Subject: Delivery robots for our hotels

We lease service robots to hotels and want one of our own that takes meals and parcels from the desk to the rooms. It has two closed compartments with powered doors in a cabin that the chassis lifts, so the chassis can leave a loaded cabin behind and fetch another. We expect to take 2,000 a year and want to pay no more than 4,500 euros each.

Each compartment takes a 280 x 280 x 200 mm box and 10 kg. Standing still, the lift must raise 80 kg (785 N), because porters overload things. The parking stands exist: two rails 332 mm apart, tops 272 mm above the floor, each with two pegs 195 mm apart, 10 mm across and 4.5 mm high. The chassis drives out lengthwise.

Corridors and lift cars are tight. Keep it within 500 mm wide, 600 mm long and 1,050 mm high, able to turn on the spot in 700 mm, and at most 70 kg empty. It runs indoors on carpet and dry tile at 1.2 m/s or more, for 12 hours on a charge. It meets 10-degree ramps up to 2 m long, and lift sills with a 25 mm gap and an 8 mm step. From full speed it stops within 0.7 m.

Guests will lean on it: 90 N on the screen must not tip it. An unlocked door gives way at 20 N on its edge; a locked one withstands a 200 N pull there. Openings that stay open between cabin and chassis follow ISO 13854 for fingers, and a closing gap must stop the lift. With flat batteries, staff must still be able to push the robot away and take the goods out.

Our technicians visit several hotels a day. They must be able to change the main battery on site in 15 minutes with hand tools.

**Design reasoning**

**What the numbers ask**

I budget 60 kg empty and 80 kg with both compartments full. The cabin is about 25 kg of that, so the lift normally raises 45 kg and the 80 kg lift case governs. On a 10-degree ramp, 80 kg pulls back with 785 N × sin 10° = 136 N. The other hard case is a guest leaning on the top of a tall, narrow machine.

**Grip on a ramp without nodding**

Two driven wheels on the middle axis let it turn on the spot. Wheels at one end would need fewer casters but sweep a larger circle. With the axis in the middle, a 450 x 535 mm bumper with rounded corners sweeps 613 mm.

Middle wheels need casters at both ends, and on a rigid frame the wheels hang free at the foot of a ramp. Separately sprung wheels would keep contact, but their grip would depend on the springs and not grow with the load. I put each drive wheel and a leading caster on one rocker, pinned 70 mm from the wheel and 105 mm from the caster's swivel. The load then presses the tyre down by itself, and a 60 N spring adds to it. I estimate that the tyres carry just over half the weight. The rocker swings 10 degrees each way to rubber buffers.

A free rocker would let the body pitch when someone leans on the screen. A hydraulic damper on each rocker's tail therefore has a valve that is open only while the robot rolls evenly. If the laden robot is about to tip, half its weight stands on each leading caster, at worst with its wheel turned ahead: (392 N × 125 mm + 60 N × 105 mm) / 65 mm = 850 N on a damper that holds 1,500 N.

The wheels are bought hub motors with 173 mm tyres, 6 N m rated and 18 N m peak. The ramp needs 136 N × 0.0865 m / 2 = 5.9 N m each. Rolling resistance takes that slightly over the rating, which 2 m of ramp allows. At 160 rpm they reach 1.45 m/s; I limit it to 1.4. Their 12 N m spring-applied brakes hold 277 N without current. The casters are 75 mm across and sink 2 mm into a 25 mm gap.

**A table that lifts level**

A scissor lift would fill the middle of the chassis, where the battery and boards go. Four separate lift motors would need synchronising, and the price is against them. One 50 W gearmotor turns four Tr12 x 2 screws through one toothed belt. At 25% efficiency, 1.3 N m gives 2π × 1.3 × 0.25 / 0.002 = 1,020 N. The thread's lead angle is about 3.3 degrees, so it locks itself and needs no brake.

The stroke is 40 mm. Fully up, the cabin's ring glides pass 13 mm over the stand's rails and 8.5 mm over the pegs. Pointed pins find funnels under the cabin from 11 mm aside, a spring-locked bolt holds it, and six spring contacts feed it, so no cable has to be unplugged.

The lift load goes through the 4 mm deck into four posts. If only a 100 mm strip less the 34 mm housing bore carries one screw, 196 N × 84 mm gives about 94 MPa, well inside S355. In the 5 mm aluminium lift plate, 196 N × 53 mm between a nut and its pin gives about 50 MPa over a 50 mm strip.

Lowered, the cabin leaves a slot round the leading end through which the lidar looks. It is 25 mm high under the glides, and 23.5 mm under two cable clips farther in. At the door end the gap closes, so a ribbon switch lies under the cabin's rim and cuts the lift's way down. A skirt under the plate keeps the well shut while it rises.

**Doors that hold and yield**

A single leaf would swing some 370 mm into the corridor, and a shutter needs a place to roll up. Two leaves a tier halve the swing. One worm gearmotor a tier turns a crank with two links, one of them crossed, so the pair opens opposite ways; that saves two motors. Its clutch slips at 3 N m, which is 16 N at 185 mm. One solenoid blade drops in front of a steel keeper on each leaf. At 100 degrees a steel sleeve stops the lever, so a push on an open leaf doesn't reach the link.

**Making 2,000 a year for the price**

The frame is flat laser-cut steel: a 5 mm base plate, a 4 mm deck and 4 mm cabin decks, joined by turned posts below and six sawn aluminium posts above. A welded frame would need jigs and straightening. The aluminium posts also help the mass.

The covers are injection moulded with 3 mm walls. Thermoforming has cheaper tools, but it can't form the screw bosses inside, and every opening would be trimmed. Moulding asks for draft, even walls and rounded inside corners. Base shell, doors and head are PC-ABS, because they take the knocks. Side and rear skins and the compartment liners have posts behind them and are cheaper ABS. Both are self-extinguishing grades, as lithium packs sit behind them. The rockers are milled from aluminium, since bores, threads and axle slot must agree.

**Power, leads and service**

12 hours from a 25.6 V, 24 Ah pack (614 Wh) allow 51 W on average. Wheels and casters block the chassis's sides, so the battery drops through the base plate on a tray with eight screws and plugs into a floating socket as it goes up. The cabin has a battery of its own for when it is parked.

Each hub motor's lead arches beside the battery into a clamp turned 35 degrees, so that it bends gently as the rocker moves. Most leads under the cabin floor lie in clips clear of the lift plate. A pull knob lifts both wheel brakes through Bowden cables, and a key in the rear skin draws both door blades the same way.

Assembly goes upward: base plate with bumper, casters and rockers; the deck, built complete with its lift; shell; lift plate; battery from below. The cabin is built separately from its floor up and set on last.

**Check against the brief**

- Box: met. The liner is 310 mm wide at its narrow end and 310 mm deep; 226 mm of height stays clear between lock and door seal.
- 10 kg each: to be tested. The shelf's sides are held over only half its depth, so it sags until it rests on the liner below.
- Lift, 785 N: to be tested; the calculated 1,020 N rests on an assumed efficiency.
- Stands: met, 13 and 8.5 mm clear.
- Size: met, 450 x 535 mm and 890 mm high, 930 mm with the cabin raised. Turning: met, 613 mm.
- Mass: 60 kg estimated, to be weighed.
- Speed: met, 1.4 m/s. Stopping: about 0.45 m on tile with friction 0.4, plus reaction time; to be tested.
- Ramp: motor and brakes suffice; the tyres need a friction of about 0.33, to be tested. Sills: to be tested, as the small casters need momentum at the step.
- 12 hours: not shown. By their ratings the electronics take some 37 W, and brakes and damper valves 10 W more while it rolls. That leaves under 4 W for driving, so the hours it rolls must be asked of the buyer and the pack enlarged to suit.
- Screen: with the centre of mass over the wheel axis, 589 N × 155 mm / 887 mm = 103 N, and 98 N with the cabin raised. That centre may lie only 13 mm off the axis; where it lies is to be measured.
- Door yield: 16 N on the parallel link; the crossed one is to be tested over its swing. Locked pull: missed by the sum, because each leaf is held at one end of its meeting edge only. At the other end the pull twists its skin to 3 × 200 N / (3 mm)² = 67 MPa, above the yield of PC-ABS. A second blade and keeper there, or a stiffer leaf, has to be worked out.
- Finger gap: missed. It is 25 mm under the glides, but 23.5 mm under two cable clips some 80 mm inside, and the leads beside them hang lower still on their way into their grommet. Over the lift plate, some 55 mm inside the cabin's sides, only 22 mm stay open; the plate must sit lower or be screened off. Flatter clips, and a flat cable in place of the thickest lead, which is as thick as a glide, must keep clips and leads no lower than the glides; how the leads then bend into the grommet has to be worked out. The model that follows has none of these changes yet, nor the second blades or stiffer leaves, the lift's further guards and the jack for the battery, and all hold up its release. Closing gap: covered by the ribbon switch at the door end, to be tested. It guards neither the gap over the lift plate, as that rises under a parked cabin, nor the glides as they sink onto the rails. Both places still need a guard or switch.
- Flat batteries: the two cable releases free wheels and doors. Taking the goods out: to be tested. Staff draw the leaves open against the clutch's 16 N, and no finger fits in the 3 mm gap between them. The leaf that opens first in each pair therefore has a grip moulded at its free edge: a lip 70 mm high that stands 20 mm in front of the other leaf, room enough for a fingertip of some 16 mm. A 200 N pull on the lip's outer edge, with the leaf locked, bends the leaf's 3 mm skin hardest where its ribs begin, 24 mm away: 200 N × 24 mm / 105 mm³ = 46 MPa if only the grip's height carries it. PC-ABS yields at some 55 MPa, so the locked pull is to be tested at the grip. The links bring the other leaf along, which is to be tested.
- Battery change: missed. The robot must first be raised at least 75 mm, which is the price of the drop-out tray. The technicians need a hand jack that lifts on both sides of the battery and has a locking rest, so that nobody lifts 60 kg or reaches under a robot that can drop or topple; where it bears, clear of the battery's way, has to be worked out, and the 15 minutes are then to be tested.
- Price: not costed, so the 4,500 euros aren't shown; parts, moulds and assembly must be priced at 2,000 a year before release.

design.py (build123d, millimetres) builds the pieces and their assembly, and ends with product, the parts list, where each made piece names the folder of its shop programs. Its other words: bodies: what moves as one, the first standing still; joins: how the copies of a body hold; joints: a tree, each at 0 in the pose drawn; stops: copies that meet at the end of a range; loops: pins that close a linkage; couples: gears, screws, belts and cables; followers: pushed along until they touch; rolls: how it runs on the floor; springs: their two ends; cables: drawn only; order: each copy with the way it comes from, and how far; show: about six seconds of the product at work; along: threaded on before the wire is fixed; carries: the load of its use; yearly: how many are made in a year; spec: the ratings, loads, sizes and flows of such a product; drives: what moves each axis; tools: tool points with their payload. Part 1 of 5:

FILE: design.py
"""Hotel delivery robot: a two-wheel chassis that lifts a cabin with two compartments and four powered door leaves."""
import functools
import math

from build123d import *


WALL = 3
COVE, ROOT_COVE, WELL_COVE = WALL / 2, 0.8, 0.5  # radii of their inside corners: between walls, at the root of a boss, round a sunk screw's seat
SEAM = 0.5  # between neighbouring skins
X, Y, Z = Vector(1, 0, 0), Vector(0, 1, 0), Vector(0, 0, 1)
SIDES = (-1, 1)  # left, right
CLEAR = {3: 3.4, 4: 4.5, 5: 5.5, 6: 6.6, 8: 9}  # ISO 273
PITCH = {3: 0.5, 4: 0.7, 5: 0.8, 6: 1, 8: 1.25}
TAP_DRILL = {3: 2.5, 4: 3.3, 5: 4.2, 6: 5, 8: 6.8}

# The front is the end with the doors; the robot travels with its other end ahead, where the lidar is.
# A plan is (half width, front y, front radius, rear y, rear radius).
# Bumper and base shell
BUMPER_PLAN = (225, -267.5, 106, 267.5, 128)
BUMPER_Z = (32, 54)
BUMPER_WIDTH, BUMPER_WALL = 17, 6
BUMPER_TUCK = (3.5, 14)  # its lower face leans in: by, over
STEP_Z = 172
BASE_TOP = 220
BASE_ROWS = [(54.5, (211, -256, 96, 255, 116), 0), (200, (207.5, -252, 93, 251, 135), -0.5), (BASE_TOP, (179, -223, 69, 227, 107), -1)]  # z, plan, rise of the inner face
TURRET_HALF, TURRET_FRONT, TURRET_LEAN = 161, -139, 0.05
ARCH_R, ARCH_X, ARCH_GAP = 106, 221, (170, 4)
STOP_Z, STOP_HOLE, STOP_DEPTH = 136, 53, 22
BEZEL_FLANGE, BEZEL_FLAT, BEZEL_WALL = 60, 28.3, 2.5  # the flange's flat clears the shell's corner under the step
KEY_Z, KEY_SIZE, KEY_BEVEL = 98, (33, 13), 1.5
DOCK_SIZE = (80, 44)
SWITCH_X, SWITCH_Z, SWITCH_HOLE = 52, 120, (19.2, 12.9)  # main switch
FLOOR_SENSOR, FLOOR_SENSOR_X, FLOOR_SENSOR_Z = (22, 12), 58, 178
RELEASE, RELEASE_FLATS, RELEASE_HOLE, RELEASE_NUT = (20, 30), 18, 20.5, (26, 5)  # threaded barrel of the brake release and of the door release
BRAKE_RELEASE_Z, RELEASE_PULL = 140, 12
DOCK_CAMERA_Z = 198

# Cabin skins
CABIN_HALF, CABIN_FRONT, CORNER_R = 208, -215, 55
CORNER = Vector(CABIN_HALF - CORNER_R, CABIN_FRONT + CORNER_R)
BAND_Z = 175
PINCH, PINCH_GAP = (14, 4), 2  # the ribbon switch under the band, and the air over it
PINCH_Z = BAND_Z - PINCH_GAP - PINCH[1]
FLARE_ROWS = [(BAND_Z, -252, 0), (181, -250.5, -0.3), (190, -243, -0.45), (201, -232, -0.45), (212, -222, -0.35), (224, -216.3, -0.15), (238, CABIN_FRONT, 0)]  # z, front y, rise
SLOT_EDGE = ((-106, BAND_Z), (-84, 278))  # front end of the lidar slot: y, z
BACK_ROWS = [(248, 196, 200, 163, 0), (278, 208, 212, 175, 0.2), (343, 208, 212, 175, -0.6), (357, 208, 195, 200, -0.6), (408, 208, 195, 200, 0.6),
             (422, 208, 212, 175, 0.6), (434, 208, 212, 175, -0.6), (446, 208, 200, 198, -0.6), (704, 208, 200, 198, 0)]  # z, half width, rear y, rear radius, rise
EAVE_ROWS = [(704, 208, 200, 198, 0), (722, 208, 201, 186, 0.2), (741, 208, 204, 153, 0.4), (761, 208, 210, 100, 0.5)]
RECESS_Y, RECESS_DEPTH = (-128, -18), 8
RECESS_Z = ((362, 522), (560, 700))
REAR_SEAM_X = 115
HATCH_HALF, HATCH_Z = 76, (498, 672)
CABIN_SWITCH_Z, DOOR_RELEASE_Z = 470, 310
HOOD_HALF, HOOD_Y, HOOD_Z = 44, 137, 263  # the rear skin arches over the lidar, 25 clear of it
SPEAKER_SLOT, SPEAKER_SLOT_Z = (44, 3), 741
SONAR_X, SONAR_Z, SONAR_D = 14, 224, 17

# Doors
DOOR_MID, DOOR_HEIGHT, DOOR_GAP = 504, 233, 3
DOOR_WRAP, HEEL_CUT = 64, 35  # degrees: round the corner, and from straight ahead to the cut at the leaf's heel
DOOR_CORNER, DOORWAY_CORNER, DOORWAY_BEVEL = 12, 8, 2
LIP_X, LIP_GAP, LIP_T, LIP_FOOT = (-5, 4), 0.6, 2.4, 10  # one leaf of each pair laps behind the other
LIP_Y = CABIN_FRONT + WALL + LIP_GAP
GRIP, GRIP_LEAN = (20, 16, 70), 2  # on the other leaf of each pair: room for fingertips behind it, reach past the middle, height

# Cap and head
CAP_Z = 760
CAP_ROWS = [(CAP_Z, (208, -215, 55, 210, 100), 0), (777, (207.5, -214.5, 54.5, 209.5, 99.5), -0.4), (798, (186, -187, 45, 186, 80), -0.9), (811, (122, -135, 30, 130, 45), -1)]
HUMP_ROWS = [(772, (121, -204.5, 10, 176, 47), 0), (790, (120, -204, 10, 191, 44), -0.6), (854, (109, -201, 10, 30, 30), -1), (872, (106, -200, 10, -52, 20), -1)]
HEAD_TILT = 24
HEAD = Location((0, -200, 826), (HEAD_TILT, 0, 0))  # middle of the glass's lower edge
HEAD_PLAN = (127, -51, 20, 159, 9)
HEAD_DEPTH, CHIN_DEPTH = 20, 30
GLASS = (242, 151, 1.5)
PANEL, DISPLAY = (228.6, 143), (217, 135.6, 1)  # module and active area of a 10.1 inch 16:10 panel
WINDOW = (67, 15)
WINDOW_Y, WINDOW_Z = -231, 762

# Chassis frame
PLATE_Z, DECK_Z = 35, 161  # undersides
PLATE_T, DECK_T = 5, 4  # no thread in a plate is wider than the plate is thick
PLATE_TOP, DECK_TOP = PLATE_Z + PLATE_T, DECK_Z + DECK_T
POST_LENGTH = DECK_Z - PLATE_TOP
SHELL_STANDOFF = 50
DECK_PLAN = (150, -196, 30, 215, 70)
FRAME_POSTS, FRAME_POST_HEX = [(138, -100), (152, 104)], 14
SHELL_FRONT_SCREW, SHELL_REAR_SCREW = (120, -172), (136, 165)
SHELL_FEET = [(*SHELL_FRONT_SCREW, DECK_TOP, STEP_Z), (*SHELL_REAR_SCREW, DECK_TOP + SHELL_STANDOFF, BASE_TOP)]  # x, y, sole, the face that it is sunk in
BUMPER_TABS = [(45, -240), (55, 240), (197, -112), (197, 112)]
BUMPER_TAB_T, LIMITER_D = 4, 8
BATTERY, BATTERY_PLAY = (160, 220, 83), 0.75  # it drops out with its tray
BATTERY_TOP = PLATE_Z + BATTERY[2]
BATTERY_PLUG, BATTERY_SOCKET, BATTERY_SOCKET_AT = (16, 44, 18), (26, 60, 40), (33, -8)  # they mate as the battery goes up
TRAY, TRAY_CORNER, TRAY_SCREWS = (204, 228, 3), 26, [(94, 40), (94, 95)]
FOAM = (30, 200, 2)  # 3 thick when free
STRAP_T, STRAP_WIDTH, STRAP_SCREW_Y = 3, 36, 130
CABLE_CLAMP, CABLE_CLAMP_Z, CABLE_CLAMP_LUG, CABLE_CLAMP_T = (99, -87), 6, 11, 4
CABLE_CLAMP_TURN, LOOP_X, LOOP_CREST = 35, 84, (-53, 96)  # each hub motor's lead arches beside the battery, and enters its clamp aslant
DOCK_CLAMP, LEAD_CLAMPS = (108, 62), [(24, -78), (36, -78)]  # on the deck; under it, where the driver's minus and plus pass 17 over the belt

# Wheels, suspension and casters. Each carrier is a rocker with a drive wheel and a leading caster. A spring on its nose loads the wheel,
# and a locking damper on its tail keeps the body from pitching about the pins
WHEEL_R, WHEEL_WIDTH, TRACK = 86.5, 50, 360
AXLE_D, AXLE_FLATS, AXLE_END = 16, 14, 106
BRAKE_D, BRAKE_LENGTH = 88, 13
BRAKE_RING, BRAKE_LEVER_R, BRAKE_ANCHOR = (80, 3), 51, (19, 25)  # the release ring's bore and width; where its cable pulls; the post for the sheath
CARRIER_X, CARRIER_Y, CARRIER_WIDTH, CARRIER_HEIGHT, CASTER_SEAT_Y = 118, (-50, 198), 46, 32, 148
CARRIER_Z = WHEEL_R - AXLE_FLATS / 2 + 0.5  # the cap squeezes the axle before it meets the carrier
CARRIER_TOP = CARRIER_Z + CARRIER_HEIGHT
CLAMP_Y, CLAMP_WIDTH, CLAMP_T = 18, 26, 8  # its screws are drawn to 5 N m
ROCKER_Y, ROCKER_Z, ROCK = 70, CARRIER_Z + CARRIER_HEIGHT / 2, 10  # the foot or crest of a 12 degree ramp takes 9 degrees
ROCKER_PIN_D, BUSH_D, BUSH_OVERSIZE, BUSH_LENGTH, BUSH_FLANGE_T = 12, 14, 0.05, 11, 1
FORK_HALF, FORK_WIDTH, FORK_T, FORK_HOLES = CARRIER_WIDTH / 2 + BUSH_FLANGE_T + 0.3, 40, 4, (18, 22)  # the rocker's bracket; the half width is inside
BUFFER_D, BUFFER_HEIGHT, BUFFER_TAPER, BUFFER_ARM, BUFFER_STUD = 20, 25, 11, 105, (6, 12)
BUFFER_SEAT = (22, 6)  # over the nose it also centres the spring
SPRING_D, SPRING_WIRE, SPRING_COILS, SPRING_FREE = 27, 2.2, 5.5, 70  # 2.8 N/mm: 60 N as fitted, 7 to 111 N over the travel
SPRING_LENGTH = DECK_Z - CARRIER_TOP
DAMPER, DAMPER_Y, DAMPER_STROKE = (26, 36, 50), 135, 13  # each way
PLUNGER_D, PLUNGER_TIP, PISTON = 10, 16, (16, 6)
CASTER, CASTER_R, CASTER_WIDTH, CASTER_TRAIL, CASTER_TOP = (107, 175), 37.5, 28, 20, 97
CASTER_HOLES, CASTER_ROOM, CASTER_SWAY, CASTER_FOOT, BRACKET_T = 34, 61, (-9, 3.5), 80, 3

# Lift
LIFT, LIFT_STROKE, LIFT_D, LIFT_PITCH = (75, 70), 40, 12, 2  # Tr12 x 2, ISO 2904
LIFT_SPOTS = [(i * LIFT[0], j * LIFT[1]) for j in SIDES for i in SIDES]
BEARING, IDLER_BEARING = (10, 15.1, 26, 8), (10, 16.4, 30, 9)  # 6000 and 6200: bore, between the rings, outside, width
HOUSING_D, HOUSING_LENGTH, HOUSING_FLANGE, HOUSING_BOLT_R, FLANGE_T = 34, 24, 52, 21.5, 4
HOUSING_TOP = DECK_TOP + FLANGE_T
HOUSING_Z = HOUSING_TOP - HOUSING_LENGTH
PULLEY_R, PULLEY_LENGTH, PULLEY_TEETH, SET_SCREW_Z, LIFT_FLAT = 15.35, 20, 20, 15.5, 4.5  # HTD 5M
PULLEY_Z = HOUSING_Z - PULLEY_LENGTH
BELT_Z, BELT_WIDTH, BELT_T = PULLEY_Z + 1.5, 9, 2
COLLAR_D, COLLAR_T = 15, 2
NUT_Z, NUT_THREAD, NUT_D, NUT_BORE, NUT_FLANGE, NUT_BOLT_R = HOUSING_TOP + COLLAR_T, 18, 22, 17, 38, 15
LIFT_SCREW_TOP = NUT_Z + NUT_THREAD + LIFT_STROKE
LIFT_PLAN, LIFT_PLATE_T, TABLE_Z = (140, -118, 20, 108, 20), 5, 228
LIFT_PLATE_Z = TABLE_Z - LIFT_PLATE_T
SPINDLE_CAP = (18, 7.5)  # hole, height
SKIRT_HEIGHT, SKIRT_FLANGE, SKIRT_SCREW = LIFT_STROKE + 5, 13.5, (131.5, 60)  # fully raised, the skirt still reaches 2 into the shell's well
LIFT_MOTOR, LIFT_MOTOR_HOLES = (0, 128), [(x, y) for x in (-22, 26) for y in (-12, 12)]
IDLER = (34, 102.4)  # tensions a 765 mm belt
LIFT_SENSOR, LIFT_FLAG, FLAG_LENGTH = (42, 52), (42, 41), 50  # the flag's tip passes the sensor's two heads at 1.5 mm
PINS, PIN_D, PIN_TIP, PIN_LENGTH, PIN_FOOT = [(120, -98), (120, 88)], 14, 3, 21, 12
SOCKET_D, SOCKET_MOUTH, SOCKET_BORE, SOCKET_SCREW_Y = 30, 26, 15.4, 21  # the pins find the mouths from 11 aside
LATCH, LATCH_AT, LATCH_BOLT_D, LATCH_BOLT_Z, LATCH_THROW = (70, 30, 20), (53, -10), 10, 10.5, 22
STRIKER_AT, STRIKER_WIDTH, STRIKER_T, STRIKER_SCREW_Y = (0, LATCH_AT[1]), 16, 2, 23
CONTACTS, LIFT_WAY = (0, 85), (0, 40)

# Electrics of the chassis
BOARD_T, SPACER = 1.6, 8
POWER_BOARD, POWER_BOARD_AT = (92, 140), (0, -36)
POWER_PORTS = {"fan": (-30, 62), "main switch": (-18, 61), "supply": (-5, 61), "brakes": (11, 62), "right damper": (27, 62),
               "lift": (37, 42), "limits": (38, 22), "coil": (38, 9), "stop": (37, -8), "cabin": (37, -40),
               "key": (26, -63), "bumper": (12, -63), "cliff": (0, -63), "light": (-12, -63), "pinch": (-26, -63),
               "computer": (-38, -38), "latch": (-38, -12), "driver": (-38, 4), "left damper": (-38, 17), "release": (-38, 30)}
COMPUTER, COMPUTER_AT = (56, 80, 36), (-75, 0)
DRIVER, DRIVER_AT = (150, 92, 31), (0, -142)
CONTACTOR, CONTACTOR_AT = (40, 40, 34), (100, -20)
FUSE, FUSE_AT, FUSE_HOLE = (44, 20, 36), (102, 23), 40  # next to the battery's socket, under a plug in the lift plate
LIDAR, LIDAR_AT, LIDAR_D, LIDAR_HEAD = (60, 60, 50), (0, 182), 44, 22  # it scans 232 above the floor, over the lift plate
CHASSIS_ANTENNA_AT = (-88, 184)
FAN, FAN_AT, FAN_HOLES = (40, 40, 10), (-80, 142), 32
CLIFF, CLIFF_AT = (27, 14, 19), (0, -243)
LIGHT, LIGHT_AT, LIGHT_SCREW_X = (144, 10, 6), (0, -228), 66
DOCK, DOCK_AT = (72, 22, 54), (0, 238)
SIGNAL_WAY, POWER_WAY, FRONT_WAY, REAR_WAY = DECK_WAYS = [(0, 60), (61, 16), (-113, -90), (60, 172)]  # grommets
PLATE_WAYS, PLATE_WAY_D = [CLIFF_AT, (-22, LIGHT_AT[1])], 6.5
PINCH_WAY = (-200, -121)
GROMMET_HOLE = 24

# Cabin frame
LINER, LINER_FRONT, LINER_DRAFT = (316, 310, 242), -188, 0.55  # clear width, depth and height at the mouth
LINER_BACK = LINER_FRONT + LINER[1] + WALL
SHELF_T, CABIN_DECK_T, HEADROOM = 2, 4, 1
ROOF_Z = DOOR_MID + SHELF_T / 2 + LINER[2] + 2 * WALL + HEADROOM
ROOF_TOP = ROOF_Z + CABIN_DECK_T
FLOOR_Z, FLOOR_TOP = 2 * DOOR_MID - ROOF_TOP, 2 * DOOR_MID - ROOF_Z
LINER_Z = [z + WALL + LINER[2] / 2 for z in (DOOR_MID + SHELF_T / 2, FLOOR_TOP)]
ROOF_PLAN, FLOOR_PLAN = ((190, -207, 30, 190, r) for r in (185, 157))
POST, SIDE_POST_X, SIDE_POST_Y, REAR_POST = 20, 178, (-145, 5), (60, 165)
POST_BACK = REAR_POST[1] + POST / 2
ACCESS_Z, ACCESS_D = 89, 10  # plugged holes in the liners, through which the side skins are unscrewed
SKIN_SCREW_Z = [z + s * ACCESS_Z for z in LINER_Z for s in SIDES]
REAR_SCREW_Z, HATCH_SCREW_Z = (322, 688), (514, 656)
SHELF_SCREW_Z = DOOR_MID - 12
LINER_SCREW_Z = 80  # above and below its middle
CAP_SCREWS, CAP_STANDOFF = [(75, -34), (48, 100)], 60
WASHER = (4.3, 9, 0.8)  # M4
TAB_SCREWS, TAB_T = [(x, -202) for x in (60, 116)], 3.2
STAY_BOSS, STAY_WIDTH, STAY_T, STAY_SCREW = (144, -207, 200), 24, 3, (6, 15)  # two stays brace the band's rim from the floor
# The parked cabin stands on four ring glides, on the two rails of its stand, 272 high. Each ring drops over a peg, 10 across and 4.5 high;
# fully raised, the rings pass 13 over the rails and 8.5 over the pegs.
GLIDES, GLIDE_D, GLIDE_MOUTH, GLIDE_T = [(166, -120), (166, 75)], 32, 26, 5
GLIDE_SCREW_Y, GLIDE_LUG = 22, (12, 2)
CABIN_WAY = (88, 140)
LOOM, LOOM_CLIP_X, LOOM_CLIP_Y = (96, 112), 40, (-112, -40, 60)  # clips keep the leads under the floor off the lift plate: along both sides, and across behind the pads
LOOM_CLIP, LOOM_CLIP_Z, LOOM_CLIP_WALL, LOOM_CLIP_LIP = (8, 12, 3), 3.5, 1.5, 1.2  # a clip's opening, and how far its middle lies under the floor
CABIN_BATTERY = (92, 46, 150)
CABIN_BATTERY_Z = DOOR_MID + SHELF_T / 2
LAMP, LAMP_Z, LAMP_PLAY = (110, 14), 100, 0.3  # the liner's window is wider by this all round
REAR_CAMERA, REAR_CAMERA_Z = (64, 20), 382
DOOR_BOARD, DOOR_BOARD_AT = (110, 120), (65, 32)
DOOR_PORTS = {"upper bolt": (-22, -53), "upper ends": (-2, -53), "upper motor": (24, -53), "computer": (-47, -12), "battery": (-45, 24), "chassis": (-24, 51), "lower motor": (4, 53),
              "lower ends": (21, 53), "lower bolt": (37, 53), "sonar": (47, 28), "lower lamp": (47, 8), "upper lamp": (47, -12)}
SCREEN_COMPUTER, SCREEN_COMPUTER_AT = (90, 110, 22), (-66, 28)
SPEAKER, SPEAKER_AT = (56, 36, 24), (0, 168)  # it hangs under the roof and sounds through the rear skin
ANTENNA, ANTENNA_AT = (70, 12, 22), (0, 150)
CAMERA_AT, CAMERA_SCREW = (0, -210), (37, -201)
VESA, CHIN_SCREW, SCREEN_PLATE_T = 75, (95, -16), 2  # VESA MIS-D 75

# Door drives; these are the upper tier's, and the lower tier is the same upside down
FLIP = Pos(0, 0, 2 * DOOR_MID) * Rot(0, 180, 0)
TIERS = {"upper": Pos(), "lower": FLIP}
PIVOT, SWING = Vector(186, -187), 100  # so near the heel that the gap to the jamb stays between 1.5 and 6 over the whole swing
SHAFT_D, SHAFT_FLAT, SQUARE, STUB_D, PLAY = 8, 3.2, 6, 6, 0.05
PIVOT_BUSH_D, PIVOT_BUSH_HALF, END_PLAY = 10, 7, 1
ARM_HEIGHT, ARM_Y, ARM_T, ARM_SCREW_X = 16, -202, 5, (128, 148)
ARM_HUB = 14.4
ARM_Z = (DOOR_MID + PIVOT_BUSH_HALF + ARM_HEIGHT / 2, DOOR_MID + 216)
SHAFT_Z, CLIP_Z = DOOR_MID + 0.5, ROOF_Z - 1.7
LEVER_T, LINK_T = 4, 3
LEVER_Z = ROOF_TOP + 2.3
CRANK_Z = LEVER_Z + 2 * LEVER_T
LINK_Z = LEVER_Z + LEVER_T + 0.5
SHAFT_TOP = LEVER_Z + LEVER_T - 0.3
MOTOR_Z, MOTOR_BRACKET_T = ROOF_TOP + 20, 2
CRANK = Vector(0, -175)
DOOR_MOTOR_HOLES = [(x, y) for x in (-9, 24) for y in (-9, 9)]
MOTOR_SOLE, MOTOR_SOLE_AT, MOTOR_FOOT_PITCH = (116, 16), (8, 44), 32  # from the crank; so wide that the links can't twist the bracket on its screws
MOTOR_FOOT = [(MOTOR_SOLE_AT[0] + (k - 1.5) * MOTOR_FOOT_PITCH, MOTOR_SOLE_AT[1]) for k in range(4)]
DOOR_SENSOR, DOOR_SENSOR_AT, LINK_FLAG = (44, 12, 5), (90, -153), 92  # the right link's flag stands 1.8 over one head when shut, over the other when open
LEVER_R, LEVER_SHUT, BACK_CRANK_R = 16, 54, 16.4
LEVER_WIDTH, DOOR_STOP = 11.6, (4.1, 10, 6)  # each lever meets a steel sleeve at the open end, so a push on the leaf never reaches the link
LINK = (PIVOT - CRANK).length  # the right link closes a parallelogram; the left one crosses over, so its leaf turns the other way
LINK_KNEE = Vector(15, 5.5)  # it passes round the crank's washer
LOCK, LOCK_AT, BLADE, LOCK_THROW, LOCK_BITE = (62, 20, 15), (0, -200), (34, 4), 8, 5  # one blade drops in front of both leaves' keepers
LOCK_WAY, LOCK_WAY_D = (16, -201), 6  # the lock's lead and its release cable leave through two sleeves on its foot
LEAF_TOP = DOOR_MID + DOOR_HEIGHT - DOOR_GAP / 2
KEEPER, KEEPER_X, KEEPER_SCREW_Z = (14, 30, 3), 12, (712, 726)


# ---------------------------------------------------------------- features that many pieces use

def rod(d, start, way, length, mode=Mode.ADD, draft=0):
    """A round boss or hole in the piece that is being built; with draft it widens along its way."""
    place = Plane(Vector(start), z_dir=way)
    end = d / 2 + length * math.tan(math.radians(draft))
    add(Solid.make_cone(d / 2, end, length, place) if draft else Solid.make_cylinder(d / 2, length, place), mode=mode)


def bore(d, start, way, length, draft=0):
    rod(d, start, way, length, Mode.SUBTRACT, draft)


def room(xs, ys, zs):
    """The box between two values of x, y and z."""
    low = [min(v) for v in (xs, ys, zs)]
    return Solid.make_box(*(abs(b - a) for a, b in (xs, ys, zs)), Plane(tuple(low)))


def block(xs, ys, zs, mode=Mode.ADD):
    add(room(xs, ys, zs), mode=mode)


def across(points, x0, x1):
    """A side view (y, z) drawn out along x."""
    return Solid.extrude(Face(Wire.make_polygon([(x0, y, z) for y, z in points])), X * (x1 - x0))


def turned(profile):
    """The solid of a profile (radius, z) about the z axis."""
    with BuildPart() as part:
        with BuildSketch(Plane.XZ):
            with BuildLine():
                Polyline(*profile, close=True)
            make_face()
        revolve(axis=Axis.Z)
    return part.part


def inside_corners(piece, where=lambda p: True, least=30, core=False):
    """The hollow edges of the piece that is being built (of a core, the edges that form them), at whose middle the surface turns by so many degrees at least."""
    sides, found = {}, []
    for face in piece.faces():
        for edge in face.edges():
            if edge.length > 0.01 and where(edge @ 0.5):
                sides.setdefault(edge, []).append(face.normal_at(edge @ 0.5))
    for edge, normals in sides.items():
        a, b = normals[0], normals[-1]
        if a.get_angle(b) > least and (a.cross(b).dot(edge % 0.5) > 0) == core:
            found.append(edge)
    return found


def mirrored(*points):
    """Each point with its twin on the left, that one first."""
    return [(s * p[0], *p[1:]) for p in points for s in SIDES]


def grid(centre, dx, dy):
    return [(centre[0] + i * dx / 2, centre[1] + j * dy / 2) for j in SIDES for i in SIDES]


def polar(r, degrees):
    return Vector(r, 0).rotate(Axis.Z, degrees)


def ring(centre, r, count=3, start=90):
    return [tuple(Vector(centre) + polar(r, start + k * 360 / count))[:2] for k in range(count)]


def pierce(d, points):
    """Round holes in the sketch that is being drawn."""
    with Locations(*points):
        Circle(d / 2, mode=Mode.SUBTRACT)


def outline(z, plan, inset=0):
    """A plan as a level wire of four lines and four arcs."""
    half, front, rf, rear, rr = plan[0] - inset, plan[1] + inset, plan[2] - inset, plan[3] - inset, plan[4] - inset
    corners = [(half - rf, front + rf, rf, -90), (half - rr, rear - rr, rr, 0), (rr - half, rear - rr, rr, 90), (rf - half, front + rf, rf, 180)]
    arcs = [[Vector(x, y, z) + polar(r, a + turn) for turn in (0, 45, 90)] for x, y, r, a in corners]
    return Wire([edge for k in range(4) for edge in (Edge.make_line(arcs[k - 1][2], arcs[k][0]), Edge.make_three_point_arc(*arcs[k]))])


def upright(plan, z0, z1, inset=0):
    return Solid.extrude(Face(outline(z0, plan, inset)), Z * (z1 - z0))


def frame(place, width, height, r):
    """A rounded rectangle as a wire on a plane."""
    return place * outline(0, (width / 2, -height / 2, r, height / 2, r))


def stacked(rows, inset):
    """A body through rows of plans. With an inset it is the room inside, open at the bottom."""
    wires = [outline(z + rise * inset - (0.2 if inset and k == 0 else 0), plan, inset) for k, (z, plan, rise) in enumerate(rows)]
    return Solid.make_loft(wires, ruled=True)


# ---------------------------------------------------------------- the skin; with an inset, each body is the room inside it

def slot_edge(shift, z0, z1, y):
    """Side view of all between the slanted front end of the lidar slot and y."""
    (ya, za), (yb, zb) = SLOT_EDGE
    return [(y, z0), *((ya + shift + (yb - ya) * (z - za) / (zb - za), z) for z in (z0, z1)), (y, z1)]


def arch_wire(x, r, lean, z0):
    spot = lambda y, z: Vector(x - lean * (z - BASE_ROWS[0][0]), y, z)
    side = polar(r, 3)
    foot = side.X + (WHEEL_R + side.Y - z0) * math.tan(math.radians(3))
    a, b, c, d = spot(-foot, z0), spot(-side.X, WHEEL_R + side.Y), spot(side.X, WHEEL_R + side.Y), spot(foot, z0)
    return Wire([Edge.make_line(a, b), Edge.make_three_point_arc(b, spot(0, WHEEL_R + r), c), Edge.make_line(c, d), Edge.make_line(d, a)])


@functools.cache
def base_body(inset=0):
    z0 = BASE_ROWS[0][0] - (0.2 if inset else 0)
    arch = Solid.make_loft([arch_wire(204 - 0.7 * inset, ARCH_R - 0.7 * inset, 0, z0), arch_wire(ARCH_X - inset, ARCH_R - 15 - 0.4 * inset, 0.02, z0)], ruled=True)
    turret = Solid.make_loft([outline(z, (TURRET_HALF, TURRET_FRONT, 25, 0, 25), inset + TURRET_LEAN * (z - BASE_TOP)) for z in (STEP_Z - 10, BASE_TOP + 20)], ruled=True)
    tread = upright(pinch_plan(), STEP_Z - 10, STEP_Z - inset, PINCH[0] + 2 + inset)  # the pinch strip lies in the rebate round it
    step = across(slot_edge(BAND_Z - PINCH_Z + inset, PINCH_Z - inset, BASE_TOP + 10, -300), -250, 250).cut(turret, tread)
    with BuildPart() as body:
        add(stacked(BASE_ROWS, inset))
        add([arch, arch.mirror(Plane.YZ)])
        add(step, mode=Mode.SUBTRACT)  # the cabin's band sits down over this step
    return body.part


def front_plan(front=CABIN_FRONT):
    """The front of the cabin; as the band flares, its corners grow so that they always end in the same place."""
    return (CABIN_HALF, front, CORNER.Y - front, CORNER.Y + 30, 10)


def pinch_plan():
    """The line of the band's rim and the cheeks."""
    return (*front_plan(FLARE_ROWS[0][1])[:3], 0, 30)


@functools.cache
def band_body(inset=0):
    wires = [outline(z + rise * inset - (0.2 if inset and k == 0 else 0), front_plan(y), inset) for k, (z, y, rise) in enumerate(FLARE_ROWS)]
    with BuildPart() as body:
        add(Solid.make_loft(wires))
        add(upright(front_plan(), FLARE_ROWS[-1][0], DOOR_MID, inset))
    return body.part


@functools.cache
def cabin_body(inset=0):
    wires = lambda rows: [outline(z + rise * inset - (0.2 if inset and z == BACK_ROWS[0][0] else 0), (half, CABIN_FRONT, CORNER_R, rear, r), inset) for z, half, rear, r, rise in rows]
    with BuildPart() as body:
        add(Solid.make_loft(wires(BACK_ROWS), ruled=True))
        add(Solid.make_loft(wires(EAVE_ROWS)))
    return body.part


@functools.cache
def side_body(inset=0):
    """The cabin with the cheek and the two recessed panels of its right side."""
    y, wide = sum(RECESS_Y) / 2, RECESS_Y[1] - RECESS_Y[0]
    with BuildPart() as body:
        add(cabin_body(inset))
        add(across(slot_edge(-inset, BAND_Z - inset, SLOT_EDGE[1][1] + 5, CORNER.Y), CABIN_HALF - (40 if inset else 14), CABIN_HALF - inset))
        for z0, z1 in RECESS_Z:
            rims = [frame(Plane((CABIN_HALF - deep - inset, y, (z0 + z1) / 2), Y, X), wide - 2 * deep + 0.8 * inset, z1 - z0 - 2 * deep + 0.8 * inset, 26 - deep + 0.4 * inset) for deep in (-1, RECESS_DEPTH)]
            add(Solid.make_loft(rims, ruled=True), mode=Mode.SUBTRACT)
    return body.part


def doorway(grow, corner):
    """The right half of the door opening; its side is cut aslant, so that the leaf's heel turns in past the jamb."""
    out, heel = polar(1, HEEL_CUT - 90), CORNER + polar(CORNER_R, DOOR_WRAP - 90)
    place = Plane(heel + Z * DOOR_MID + out * 30, x_dir=polar(1, HEEL_CUT), z_dir=out)
    rim = frame(place.shift_origin(place.origin - place.x_dir * 140), 280 + 2 * grow, 2 * (LEAF_TOP - DOOR_MID + grow), corner)
    return Solid.extrude(Face(rim), out * -260)


@functools.cache
def brow_body(inset=0):
    """The strip above the doors, with the underside of the chin and the rim of the sensor window."""
    down = Vector(0, 1, -1)
    jaw = Face(outline(-CHIN_DEPTH - SEAM, HEAD_PLAN, inset)).moved(HEAD).translate(down * -inset)
    rim = [frame(Plane((0, y + inset, WINDOW_Z + 18), X, -Y), wide - 2 * inset, high - 2 * inset, 5 - inset) for y, wide, high in ((CABIN_FRONT + 2, 94, 60), (WINDOW_Y, 79, 46))]
    under_chin = room((-150, 150), (-80, 0), (-90, -CHIN_DEPTH - SEAM + inset)).moved(HEAD)
    with BuildPart() as body:
        add(Solid.make_loft(rim, ruled=True))
        add(under_chin, mode=Mode.INTERSECT)
        add(Solid.extrude(jaw, down * 30))
        add(upright(front_plan(), DOOR_MID, CAP_ROWS[1][0] + inset, inset))
    return body.part


@functools.cache
def cap_body(inset=0):
    with BuildPart() as body:
        add(stacked(HUMP_ROWS, inset))
        add(room((-150, 150), (-80, 250), (-HEAD_DEPTH - inset, 100)).moved(HEAD), mode=Mode.SUBTRACT)  # the seat of the screen
        add(stacked(CAP_ROWS, inset))
    return body.part


@functools.cache
def head_body(inset=0):
    """The screen housing in its own frame: the glass lies in z = 0."""
    front, low, r = HEAD_PLAN[1], -CHIN_DEPTH - 2 - inset, CHIN_DEPTH + 3
    with BuildPart() as body:
        with BuildSketch(Plane.YZ) as side:
            with Locations((front + 0.5 + inset, -inset)):
                Rectangle(250, 60, align=(Align.MIN, Align.MAX))
            fillet(side.vertices().group_by(Axis.X)[0].sort_by(Axis.Y)[-1], r - inset)
        extrude(amount=150, both=True)
        add(Solid.make_loft([outline(low, HEAD_PLAN, inset), outline(1, HEAD_PLAN, inset + 0.8)], ruled=True), mode=Mode.INTERSECT)
        if not inset:
            crown = [f for f in body.faces() if f.normal_at().Z > 0.3]
            fillet([e for f in crown for e in f.edges() if e.center().Z > low + 0.1 and (abs(e.center().X) > 1 or e.center().Y > 100)], 2)
    return body.part


# ---------------------------------------------------------------- covers

def on_shell(z, way, x=0):
    """The place on the leaning front (-1) or rear (1) wall of the base shell, with z pointing out."""
    (z0, low, _), (z1, high, _) = BASE_ROWS[:2]
    k = 3 if way > 0 else 1
    lean = (high[k] - low[k]) / (z1 - z0)
    return Plane((x, low[k] + lean * (z - z0), z), x_dir=X, z_dir=(0, way, -way * lean)).location


def on_turret(z):
    """The place on the leaning wall behind the step, with z pointing out."""
    return Plane((0, TURRET_FRONT + TURRET_LEAN * (z - BASE_TOP), z), x_dir=X, z_dir=(0, -1, TURRET_LEAN)).location


def shell_windows(way, reach):
    """Openings drawn straight out along y: in front (-1) for stop bezel, oval key and docking camera, behind (1) for brake release, main switch and floor sensors."""
    if way < 0:
        faces = [(Face(Wire.make_circle(STOP_HOLE / 2)), on_shell(STOP_Z, way)), (Face(frame(Plane.XY, KEY_SIZE[0] + 1, KEY_SIZE[1] + 1, 6.9)), on_shell(KEY_Z, way)),
                 (Face(frame(Plane.XY, *REAR_CAMERA, 4)), on_turret(DOCK_CAMERA_Z))]
    else:
        faces = [(Face(Wire.make_circle(RELEASE_HOLE / 2)), on_shell(BRAKE_RELEASE_Z, way)), (Face.make_rect(*SWITCH_HOLE), on_shell(SWITCH_Z, way, -SWITCH_X))]
        faces += [(Face(frame(Plane.XY, *FLOOR_SENSOR, 3)), on_shell(FLOOR_SENSOR_Z, way, s * FLOOR_SENSOR_X)) for s in SIDES]
    windows = [Solid.extrude(face.moved(place).translate(Y * -way * (WALL + 0.5)), Y * way * reach) for face, place in faces]
    if way < 0:  # the key lies in a bevelled dish
        foot, rim = (frame(Plane(on_shell(KEY_Z, way)).offset(out - KEY_BEVEL), KEY_SIZE[0] + 1 + 2 * out, KEY_SIZE[1] + 1 + 2 * out, 6.9 + out) for out in (-0.5, KEY_BEVEL + 0.5))
        windows[1] = windows[1].fuse(Solid.make_loft([foot, rim, rim.translate(Y * -reach)], ruled=True)).solid()
    return windows


def arch_gaps(reach):
    """Each wheel's bulge ends a little above the bumper; the gaps are drawn out along x."""
    half, high = ARCH_GAP[0] / 2, BASE_ROWS[0][0] + ARCH_GAP[1]
    return [across([(-half - 3, BUMPER_Z[1]), (-half, high), (half, high), (half + 3, BUMPER_Z[1])], s * (ARCH_X - 12), s * (ARCH_X + reach)) for s in SIDES]


def dock_notch(reach):
    """The opening for the charging contacts, drawn out along y."""
    with BuildPart() as notch:
        with BuildSketch(Plane.XZ.offset(-DOCK_AT[1])):
            with Locations((0, BUMPER_Z[1])):
                Trapezoid(*DOCK_SIZE, 86, align=(Align.CENTER, Align.MIN))
        extrude(amount=-reach)
    return notch.part


def make_base_shell():
    with BuildPart() as shell:
        add(base_body())
        fillet(inside_corners(shell), COVE)
        add(base_body(WALL), mode=Mode.SUBTRACT)
        fillet(inside_corners(shell), COVE)
        add(upright(LIFT_PLAN, BASE_TOP - 5, BASE_TOP + 1, -2), mode=Mode.SUBTRACT)  # well of the lift plate
        bore(LIDAR_D + 3, (*LIDAR_AT, BASE_TOP), -Z, 5)
        add(arch_gaps(4), mode=Mode.SUBTRACT)
        bore(8, (*PINCH_WAY, PINCH_Z), -Z, WALL)  # for the pinch strip's lead
        for x, y, sole, face in mirrored(*SHELL_FEET):  # sunk feet
            rod(16, (x, y, sole), Z, face - sole - 1, draft=2)
            bore(10, (x, y, sole + WALL), Z, 8, draft=2)
            bore(CLEAR[4], (x, y, sole), Z, WALL)
            fillet(inside_corners(shell, lambda p: (p - (x, y, p.Z)).length < 10), ROOT_COVE)
        with BuildSketch(Plane.XY.offset(BASE_TOP)):  # outlet over the fan
            with Locations(FAN_AT), GridLocations(8, 0, 6, 1):
                SlotOverall(40, 4, rotation=90)
        extrude(amount=-5, mode=Mode.SUBTRACT)
        add(dock_notch(30), mode=Mode.SUBTRACT)
        for way in SIDES:
            add(shell_windows(way, 10), mode=Mode.SUBTRACT)
    return shell.part


def make_bumper():
    low, high = BUMPER_Z
    with BuildPart() as bumper:
        add(upright(BUMPER_PLAN, low, high))
        fillet(bumper.edges().group_by(Axis.Z)[-1], 5)
        sole = bumper.faces().sort_by(Axis.Z)[0]
        chamfer(sole.edges(), *BUMPER_TUCK, reference=sole)
        add(upright(BUMPER_PLAN, low, high - 4, BUMPER_WALL), mode=Mode.SUBTRACT)  # channel for the switch strip
        add(upright(BUMPER_PLAN, PLATE_Z, high - 4, BUMPER_WIDTH - 3))
        add(upright(BUMPER_PLAN, low, high, BUMPER_WIDTH), mode=Mode.SUBTRACT)
        with BuildSketch(Plane.XY.offset(PLATE_TOP)):  # tabs on the base plate
            with Locations(*mirrored(*BUMPER_TABS)):
                RectangleRounded(25, 25, 2)
            pierce(LIMITER_D, mirrored(*BUMPER_TABS))
        extrude(amount=BUMPER_TAB_T)
        block((16, 24), (BUMPER_PLAN[1] + 10, BUMPER_PLAN[1] + 20), (low, high - 6), Mode.SUBTRACT)  # for the strip's lead
    return bumper.part


def make_stop_bezel():
    r, rim, floor = STOP_HOLE / 2 - 0.2, BEZEL_FLANGE / 2, -STOP_DEPTH
    back, sole = -WALL - BEZEL_WALL, floor - BEZEL_WALL
    hole = 22.3 / 2  # IEC 60947-5-1
    with BuildPart() as bezel:
        with BuildSketch(Plane.XZ):
            with BuildLine():
                side = Polyline((r + 2 * ROOT_COVE, -WALL), (rim, -WALL), (rim, back), (25, back), (24.3, sole), (hole, sole), (hole, floor), (21.8, floor), (22.5, -5),
                                (r - 0.8, 0), (r, 0), (r, -WALL))
                ThreePointArc(side @ 1, (r + ROOT_COVE, -WALL - ROOT_COVE), side @ 0)  # this corner is rounded into the flange, which so seats flat
            make_face()
        revolve(axis=Axis.Z)
        fillet(inside_corners(bezel), BEZEL_WALL / 2)
        block((-rim, rim), (BEZEL_FLAT, rim + 1), (sole, 0), Mode.SUBTRACT)
    return bezel.part


def front_of_cabin(z0, z1):
    return room((-250, 250), (-300, CORNER.Y - SEAM), (z0, z1))


def door_opening(grow=0):
    half = doorway(DOOR_GAP + grow, DOORWAY_CORNER + grow).intersect(room((0, 250), (-300, CORNER.Y), (0, 900))).solid()
    return [half, half.mirror(Plane.YZ)]


def doorway_rim(cover):
    """The edges in which the door opening meets a cover's outer face."""
    skin, cut = upright(front_plan(), 0, 900).shell(), doorway(DOOR_GAP, DOORWAY_CORNER).shell()
    on_rim = lambda p: all(shell.distance_to((abs(p.X), p.Y, p.Z)) < 0.01 for shell in (cut, skin))
    return [edge for edge in cover.edges() if on_rim(edge @ 0.5)]


def tabs(tier):
    """Four slotted tabs that lie on a cabin deck."""
    with BuildPart() as row:
        for x, y in mirrored(*TAB_SCREWS):
            sections = [Wire.make_rect(20 - (at - y) / 5, TAB_T - (at - y) / 52, Plane((x, at, ROOF_TOP + TAB_T / 2), X, Y)) for at in (CABIN_FRONT + 0.5, y + 6)]
            add(Solid.make_loft(sections, ruled=True))
            with BuildSketch(Plane.XY.offset(ROOF_TOP - 1)):
                with Locations((x, y)):
                    Circle(CLEAR[4] / 2)
                    Trapezoid(CLEAR[4] + 1.2, 8, 94, align=(Align.CENTER, Align.MIN))
            extrude(amount=TAB_T + 2, mode=Mode.SUBTRACT)
    return row.part.moved(tier)


JAMB_HALF = LEAF_TOP - DOOR_MID - DOOR_CORNER - 3  # the side skins line the doorway over this height


def make_band():
    sleeves = [Solid.make_cone(SONAR_D / 2 + 2, SONAR_D / 2 + 2.4, 20, Plane((s * SONAR_X, CABIN_FRONT + 7, SONAR_Z), z_dir=-Y)) for s in SIDES]
    bosses = [Solid.make_cone(4.2, 4.7, 30, Plane(at, z_dir=-Y)) for at in mirrored(STAY_BOSS)]
    with BuildPart() as band:
        add(band_body())
        add(band_body(WALL).cut(*sleeves, *bosses), mode=Mode.SUBTRACT)
        add(front_of_cabin(0, DOOR_MID - JAMB_HALF), mode=Mode.INTERSECT)
        add(door_opening(), mode=Mode.SUBTRACT)
        chamfer(doorway_rim(band), DOORWAY_BEVEL)
        for s in SIDES:
            bore(SONAR_D + 0.1, (s * SONAR_X, CABIN_FRONT + 7, SONAR_Z), -Y, 30, draft=-0.55)
        for at in mirrored(STAY_BOSS):
            bore(3.5, at, -Y, 20.5, draft=-0.5)
        add(tabs(FLIP))
    return band.part


def make_band_stay():
    """Drawn as it is bent, with its foot on z = 0; it hangs upside down."""
    t, high = STAY_T, FLOOR_Z - STAY_BOSS[2]
    with BuildPart() as stay:
        with BuildSketch(Plane.YZ):
            add(folded([(t / 2, high + 8), (t / 2, t / 2), (STAY_SCREW[1] + 8, t / 2)], t))
        extrude(amount=STAY_WIDTH / 2, both=True)
        bore(CLEAR[4], Z * high, Y, t)
        for x, y in mirrored(STAY_SCREW):
            bore(CLEAR[4], (x, y, 0), Z, t)
    return stay.part


def make_brow():
    half, (wide, high) = HEAD_PLAN[0], WINDOW
    with BuildPart() as brow:
        add(brow_body())
        add(brow_body(WALL), mode=Mode.SUBTRACT)
        add(front_of_cabin(DOOR_MID + JAMB_HALF, 900), mode=Mode.INTERSECT)
        for s in SIDES:  # the cap comes down on each side of the chin
            add(across([(-300, CAP_Z + 0.55), (0, CAP_Z - 2.25), (0, 900), (-300, 900)], s * (half + SEAM), s * 250), mode=Mode.SUBTRACT)
        block((-half - 1, half + 1), (CABIN_FRONT + WALL, 0), (0, 900), Mode.SUBTRACT)
        add(door_opening(), mode=Mode.SUBTRACT)
        chamfer(doorway_rim(brow), DOORWAY_BEVEL)
        block((-wide / 2, wide / 2), (-300, CABIN_FRONT), (WINDOW_Z, WINDOW_Z + high + 10), Mode.SUBTRACT)
        add(tabs(Pos()))
        fillet(inside_corners(brow, lambda p: WINDOW_Y + 2 < p.Y < CABIN_FRONT + 0.1), COVE)
        fillet(inside_corners(brow, lambda p: p.Z < ROOF_TOP), COVE)  # under the tabs
    return brow.part


def make_sensor_window():
    with BuildPart() as pane:
        with BuildSketch():
            RectangleRounded(WINDOW[0] - 0.1, WINDOW[1], 1)
        extrude(amount=WALL)
    return pane.part


def rib(place, length, height):
    """A drafted rib that stands on a plane, with its root sunk in the wall."""
    add(Solid.make_loft([Wire.make_rect(length - 2 * up, 1.8 - up / 25, place.offset(up)) for up in (-1, height)], ruled=True))


@functools.cache
def make_right_skin():
    with BuildPart() as skin:
        add(side_body())
        add(side_body(WALL), mode=Mode.SUBTRACT)
        block((REAR_SEAM_X, 250), (CORNER.Y - 25, 300), (BAND_Z - 1, CAP_Z - SEAM), Mode.INTERSECT)
        for s in SIDES:  # band and brow take the corner below and above the doors
            block((0, 250), (-300, CORNER.Y), (DOOR_MID + s * (JAMB_HALF - SEAM), DOOR_MID + s * 400), Mode.SUBTRACT)
        add(door_opening()[0], mode=Mode.SUBTRACT)
        fillet(inside_corners(skin, lambda p: p.Y > CORNER.Y + 1 and p.Z > SLOT_EDGE[1][1]), COVE)  # recesses and ribs
        fillet(inside_corners(skin, lambda p: p.Z < BACK_ROWS[0][0] - 1), COVE)  # cheek
        face = SIDE_POST_X + POST / 2
        for y in SIDE_POST_Y:  # screw bosses
            for z in SKIN_SCREW_Z:
                rod(8.4, (face, y, z), X, CABIN_HALF - face - 2, draft=1)
                bore(3.5, (face, y, z), X, CABIN_HALF - face - WALL - 0.5, draft=-0.5)
        fillet(inside_corners(skin, lambda p: abs(p.X - CABIN_HALF + WALL) < 0.1 and p.Z > SLOT_EDGE[1][1] + WALL), ROOT_COVE)
    return skin.part


def make_left_skin():
    with BuildPart() as skin:
        add(make_right_skin())
        mirror(about=Plane.YZ, mode=Mode.REPLACE)
    return skin.part


def screw_wells(heights, d, y):
    return [Solid.make_cone(d / 2, d / 2 + 1, 50, Plane((s * REAR_POST[0], y, z), z_dir=Y)) for s in SIDES for z in heights]


def lidar_hood(grow, flare=2):
    """The room over the lidar, open below and behind; it widens the way the mould draws."""
    rims = [frame(Plane((0, y, HOOD_Z - 30), X, Y), 2 * (HOOD_HALF + out), 2 * (30 + out), 10 + out) for y, out in ((HOOD_Y - grow, grow), (HOOD_Y + 80, grow + flare))]
    return Solid.make_loft(rims, ruled=True)


def back_panel(half, zs, heights, *bulges):
    """A part of the cabin's back with sunk screws into the rear posts."""
    with BuildPart() as panel:
        add(cabin_body())
        block((-half, half), (0, 300), zs, Mode.INTERSECT)
        add(cabin_body(WALL).cut(*screw_wells(heights, 14, POST_BACK), *bulges), mode=Mode.SUBTRACT)
        fillet(inside_corners(panel), COVE)
        add(screw_wells(heights, 9, POST_BACK + WALL), mode=Mode.SUBTRACT)
        fillet(inside_corners(panel), WELL_COVE)
        for z in heights:
            for s in SIDES:
                bore(CLEAR[4], (s * REAR_POST[0], POST_BACK, z), Y, WALL)
    return panel.part


def make_rear_skin():
    with BuildPart() as skin:
        add(back_panel(REAR_SEAM_X - SEAM, (0, CAP_Z - SEAM), REAR_SCREW_Z, lidar_hood(WALL)))
        add(lidar_hood(0), mode=Mode.SUBTRACT)
        fillet(inside_corners(skin), COVE)
        block((-HATCH_HALF, HATCH_HALF), (0, 300), HATCH_Z, Mode.SUBTRACT)
        with BuildSketch(Plane.XZ):
            with Locations((0, DOOR_RELEASE_Z)):  # two flats hold the barrel against the key
                Circle(RELEASE_HOLE / 2)
                Rectangle(RELEASE_FLATS + 0.3, 2 * RELEASE_HOLE, mode=Mode.INTERSECT)
            with Locations((0, REAR_CAMERA_Z)):
                RectangleRounded(*REAR_CAMERA, 4)
            with Locations((0, CABIN_SWITCH_Z)):
                Rectangle(*SWITCH_HOLE)
            with Locations((0, SPEAKER_SLOT_Z)), GridLocations(0, 7, 1, 3):  # under the eave, where nothing runs in
                SlotOverall(*SPEAKER_SLOT)
        extrude(amount=-300, mode=Mode.SUBTRACT)
    return skin.part

def make_service_cover():
    with BuildPart() as cover:
        add(back_panel(HATCH_HALF - SEAM, (HATCH_Z[0] + SEAM, HATCH_Z[1] - SEAM), HATCH_SCREW_Z))
        with BuildSketch(Plane.XZ):  # air inlet
            with Locations((0, HATCH_Z[0] + 40)), GridLocations(0, 9, 1, 5):
                SlotOverall(64, 3.5)
        extrude(amount=-300, mode=Mode.SUBTRACT)
    return cover.part


@functools.cache
def plain_leaf():
    inside, low = CABIN_FRONT + WALL, DOOR_MID + DOOR_GAP / 2
    with BuildPart() as leaf:
        add(upright(front_plan(), low, CAP_Z))
        add(upright(front_plan(), low, CAP_Z, WALL), mode=Mode.SUBTRACT)
        block((DOOR_GAP / 2, 250), (-300, CORNER.Y), (0, 900), Mode.INTERSECT)
        add(doorway(0, DOOR_CORNER), mode=Mode.INTERSECT)
        for k in range(4):  # ribs
            rib(Plane((76, inside, low + 34 + 54 * k), X, Y), 136, 9)
        for x in (22, 130):
            rib(Plane((x, inside, low + 115), Z, Y), 186, 6)
        for x, z in [(x, z) for z in ARM_Z for x in ARM_SCREW_X] + [(KEEPER_X, z) for z in KEEPER_SCREW_Z]:  # bosses for the arms and the keeper
            rod(6.4, (x, ARM_Y, z), -Y, ARM_Y - inside + 1, draft=1)
            bore(2.4, (x, ARM_Y, z), -Y, ARM_Y - inside + 0.6, draft=-0.5)
    return leaf.part


def make_door_leaf_a():
    """Upper right and, upside down, lower left. Its lip shuts the gap in front of the lock; the crossed link opens the other leaf first."""
    zs = (DOOR_MID + DOOR_GAP / 2 + LIP_FOOT, LEAF_TOP)
    with BuildPart() as leaf:
        add(plain_leaf())
        block((DOOR_GAP / 2, LIP_X[1]), (LIP_Y - LIP_GAP, LIP_Y), zs)
        block(LIP_X, (LIP_Y, LIP_Y + LIP_T), zs)
    return leaf.part


def door_grip():
    """The free edge steps forward and across the other leaf, so the mould forms it without a slide."""
    (deep, reach, high), edge, mid = GRIP, -DOOR_GAP / 2, (DOOR_MID + DOOR_GAP / 2 + LEAF_TOP) / 2
    back, front, root = CABIN_FRONT - deep, CABIN_FRONT - deep - WALL, CABIN_FRONT + 1
    with BuildPart() as grip:
        with BuildSketch(Plane.XY.offset(mid - high / 2 - 2)):
            Polygon((edge - 8, root), (edge - 8, CABIN_FRONT), (edge - WALL, CABIN_FRONT), (edge - WALL + GRIP_LEAN, front), (reach, front),
                    (reach, back), (edge + GRIP_LEAN, back), (edge, CABIN_FRONT), (edge, root), align=None)
        extrude(amount=high + 4)
        fillet(inside_corners(grip), COVE)
        add(across([(root + 1, mid - high / 2), (front - 1, mid - high / 2 + 1), (front - 1, mid + high / 2 - 1), (root + 1, mid + high / 2)], -20, 30), mode=Mode.INTERSECT)
        fillet([e for e in grip.edges() if e.center().X > reach - 0.1 and e.length < 2 * WALL], 6)
        fillet(grip.faces().sort_by(Axis.Y)[0].edges(), 1)
    return grip.part


def make_door_leaf_b():
    """Upper left and, upside down, lower right. It opens first, so staff can draw the pair open by its grip."""
    with BuildPart() as leaf:
        add(plain_leaf())
        mirror(about=Plane.YZ, mode=Mode.REPLACE)
        add(door_grip())
    return leaf.part


VESA_HOLES = grid((0, GLASS[1] / 2), VESA, VESA)
SCREEN_PLUG = (-66, 96)
SPRUE_HOLE, CAP_SPRUE = 8, (HEAD * Pos(0, 130, -HEAD_DEPTH)).position  # where a sprue is drilled out


def cap_wells(d, z):
    """Sunk screw seats behind the screen."""
    return [Solid.make_cone(d / 2, d / 2 + 1, 56, Plane((x, y, ROOF_TOP + CAP_STANDOFF + z))) for x, y in mirrored(*CAP_SCREWS)]


def cap_core():
    """The hollow of the top cap."""
    with BuildPart() as core:
        add(cap_body(WALL))
        fillet(inside_corners(core, lambda p: p.Z > CAP_Z + 1, core=True), COVE)
        add(cap_wells(15, 0), mode=Mode.SUBTRACT)
    return core.part


def moulded_cap():
    with BuildPart() as cap:
        add(cap_body())
        fillet(inside_corners(cap, least=3), COVE)  # round the foot of the hump
        add(cap_core(), mode=Mode.SUBTRACT)
        fillet(inside_corners(cap, least=45), COVE)  # round the screw wells
        add(cap_wells(10, WALL), mode=Mode.SUBTRACT)
        fillet(inside_corners(cap, least=80), WELL_COVE)
        for x, y in mirrored(*CAP_SCREWS):
            bore(CLEAR[4], (x, y, ROOF_TOP + CAP_STANDOFF), Z, WALL)
        for half, y in ((HEAD_PLAN[0] + 1.5, CABIN_FRONT + WALL + 1), (35, CAMERA_AT[1] + 5)):  # notches for the brow and the depth camera
            with BuildSketch(Plane.XZ.offset(-y)):
                with Locations((0, CAP_Z - 1)):
                    Trapezoid(2 * half, 30, 89, align=(Align.CENTER, Align.MIN))
            extrude(amount=20, mode=Mode.SUBTRACT)
        bore(22, (HEAD * Pos(*SCREEN_PLUG, -HEAD_DEPTH)).position - Z * 12, Z, 24, draft=2)  # for the screen's lead
    return cap.part


def make_top_cap():
    with BuildPart() as cap:
        add(moulded_cap())
        with Locations(*[HEAD * Pos(x, y, -HEAD_DEPTH) for x, y in VESA_HOLES]):
            Hole(CLEAR[4] / 2, WALL + 1)
        bore(SPRUE_HOLE, CAP_SPRUE + Z * 5, -Z, 12)
    return cap.part


HEAD_RIM = [(-70, -CHIN_DEPTH), (-8, -CHIN_DEPTH), (14, -HEAD_DEPTH), (200, -HEAD_DEPTH)]


def make_screen_housing():
    seat = SCREEN_PLATE_T - HEAD_DEPTH
    with BuildPart() as housing:
        add(head_body())
        add(head_body(WALL), mode=Mode.SUBTRACT)
        add(across([*HEAD_RIM, (200, -60), (-70, -60)], -150, 150), mode=Mode.SUBTRACT)
        fillet(inside_corners(housing, least=3), COVE)
        for (wide, high), depth in (((GLASS[0] + 0.6, GLASS[1] + 0.6), GLASS[2]), ((PANEL[0] + 1, PANEL[1] + 1), WALL + 1)):
            with BuildSketch():
                with Locations((0, GLASS[1] / 2)):
                    RectangleRounded(wide, high, 2)
            extrude(amount=-depth, mode=Mode.SUBTRACT)
        for x, y in mirrored(CHIN_SCREW):
            rod(6.4, (x, y, seat), Z, -seat - 2, draft=1)
            bore(2.4, (x, y, seat), Z, -seat - WALL - 0.5, draft=-0.5)
    return housing.part


def make_screen_plate():
    with BuildPart() as plate:
        with BuildSketch():
            add(Face(outline(0, (HEAD_PLAN[0], CHIN_SCREW[1] - 12, 9, *HEAD_PLAN[3:]), WALL + 1)))
            pierce(CLEAR[4], VESA_HOLES)
            pierce(CLEAR[3], mirrored(CHIN_SCREW))
            pierce(22, [SCREEN_PLUG])
        extrude(amount=SCREEN_PLATE_T)
    return plate.part


def liner_body(out, y0=0):
    """The compartment, grown by out; its mouth is at y = 0."""
    wide, deep, high = LINER
    less = lambda y: y * math.tan(math.radians(LINER_DRAFT)) - out
    return Solid.make_loft([frame(Plane((0, y, 0), X, Y), wide - 2 * less(y), high - 2 * less(y), 12 - less(y)) for y in (y0, deep + out)], ruled=True)


LINER_BOSSES = grid((0, 0), 2 * REAR_POST[0], 2 * LINER_SCREW_Z)
LINER_LENGTH = REAR_POST[1] - POST / 2 - LINER_FRONT
LINER_HOLES = [Pos(s * LINER[0] / 2, 0, j * ACCESS_Z) * Rot(0, 0, s * LINER_DRAFT) * Pos(0, y - LINER_FRONT) * Rot(0, -90 * s, 0) for s in SIDES for y in SIDE_POST_Y for j in SIDES]
LINER_HOLES.append(Pos(0, LINER[1]) * Rot(90, 0, 0))  # the sprue; each has z pointing into the compartment


def moulded_liner():
    wide, deep, high = LINER
    with BuildPart() as liner:
        for out, mode in ((WALL, Mode.ADD), (0, Mode.SUBTRACT)):
            tub = liner_body(out, out - WALL)
            add(tub.fillet(6 + out, tub.edges().group_by(Axis.Y)[-1]), mode=mode)
            if out:  # the flange hides the posts
                block((-wide / 2 - 10, wide / 2 + 10), (0, WALL), (-high / 2 - 1, high / 2 + 1))
        fillet(inside_corners(liner), COVE)
        for x, z in LINER_BOSSES:
            rod(8.4, (x, LINER_LENGTH, z), -Y, LINER_LENGTH - deep - 1, draft=1)
            bore(3.6, (x, LINER_LENGTH, z), -Y, LINER_LENGTH - deep - WALL - 1, draft=-0.5)
        fillet(inside_corners(liner, lambda p: abs(p.Y - deep - WALL) < 0.1), ROOT_COVE)
        with BuildSketch(Plane.XZ.offset(-deep)):
            with Locations((0, LAMP_Z)):
                RectangleRounded(LAMP[0] + 2 * LAMP_PLAY, LAMP[1] + 2 * LAMP_PLAY, 3)
        extrude(amount=-WALL, mode=Mode.SUBTRACT)
    return liner.part


def make_liner():
    with BuildPart() as liner:
        add(moulded_liner())
        with Locations(*LINER_HOLES):
            Hole(ACCESS_D / 2, WALL + 1)
    return liner.part


# ---------------------------------------------------------------- chassis frame and suspension

def feet(size, at=(0, 0)):
    """The two screws of a bought box: at opposite corners, or in line if it is narrow."""
    return [(at[0] + s * (size[0] / 2 - 5), at[1] + s * (size[1] / 2 - 5) * (size[1] > 25)) for s in SIDES]


def ears(size, at=(0, 0)):
    """The two screws of a bought box with a lug at each end."""
    return [(at[0] + s * (size[0] / 2 + 5), at[1]) for s in SIDES]


def fourfold(spot):
    return grid((0, 0), 2 * spot[0], 2 * spot[1])


POST_SPOTS = mirrored(*FRAME_POSTS)
FRONT_CASTERS, REAR_CASTERS = mirrored((CASTER[0], -CASTER[1])), mirrored((CARRIER_X, CASTER[1]))
ROCKERS = mirrored((CARRIER_X, ROCKER_Y))
DAMPERS = mirrored((CARRIER_X, DAMPER_Y))
BUFFER_Y = [ROCKER_Y + s * BUFFER_ARM for s in SIDES]
BUFFER_SPOTS = [(x, y) for x, _ in ROCKERS for y in BUFFER_Y]
BRACKET_SPOTS = [(x + s * CASTER_FOOT, y) for x, y in FRONT_CASTERS for s in SIDES]
FORK_SPOTS = [p for spot in ROCKERS for p in grid(spot, *FORK_HOLES)]
AXLE_SPOTS = [(x, s * CLAMP_Y) for x, _ in ROCKERS for s in SIDES]
STRAP_SPOTS = [(0, s * STRAP_SCREW_Y) for s in SIDES]
TRAY_SPOTS = [p for spot in TRAY_SCREWS for p in fourfold(spot)]
CABLE_CLAMP_SPOTS = mirrored(*ring(CABLE_CLAMP, CABLE_CLAMP_LUG, 1, CABLE_CLAMP_TURN))
DOCK_CLAMP_SPOT = (DOCK_CLAMP[0] + CABLE_CLAMP_LUG, DOCK_CLAMP[1])
LEAD_CLAMP_SPOTS = [(x + s * CABLE_CLAMP_LUG, y) for s, (x, y) in zip(SIDES, LEAD_CLAMPS)]
LIGHT_SPOTS = mirrored((LIGHT_SCREW_X, LIGHT_AT[1]))
HOUSING_SPOTS = [p for spot in LIFT_SPOTS for p in ring(spot, HOUSING_BOLT_R)]
NUT_SPOTS = [p for spot in LIFT_SPOTS for p in ring(spot, NUT_BOLT_R)]
FAN_SPOTS = grid(FAN_AT, FAN_HOLES, FAN_HOLES)[::3]
LIFT_SENSOR_SIZE, CONTACT_BLOCK, PAD_SCREW_X = (22, 12, 54), (76, 20, 14), 44
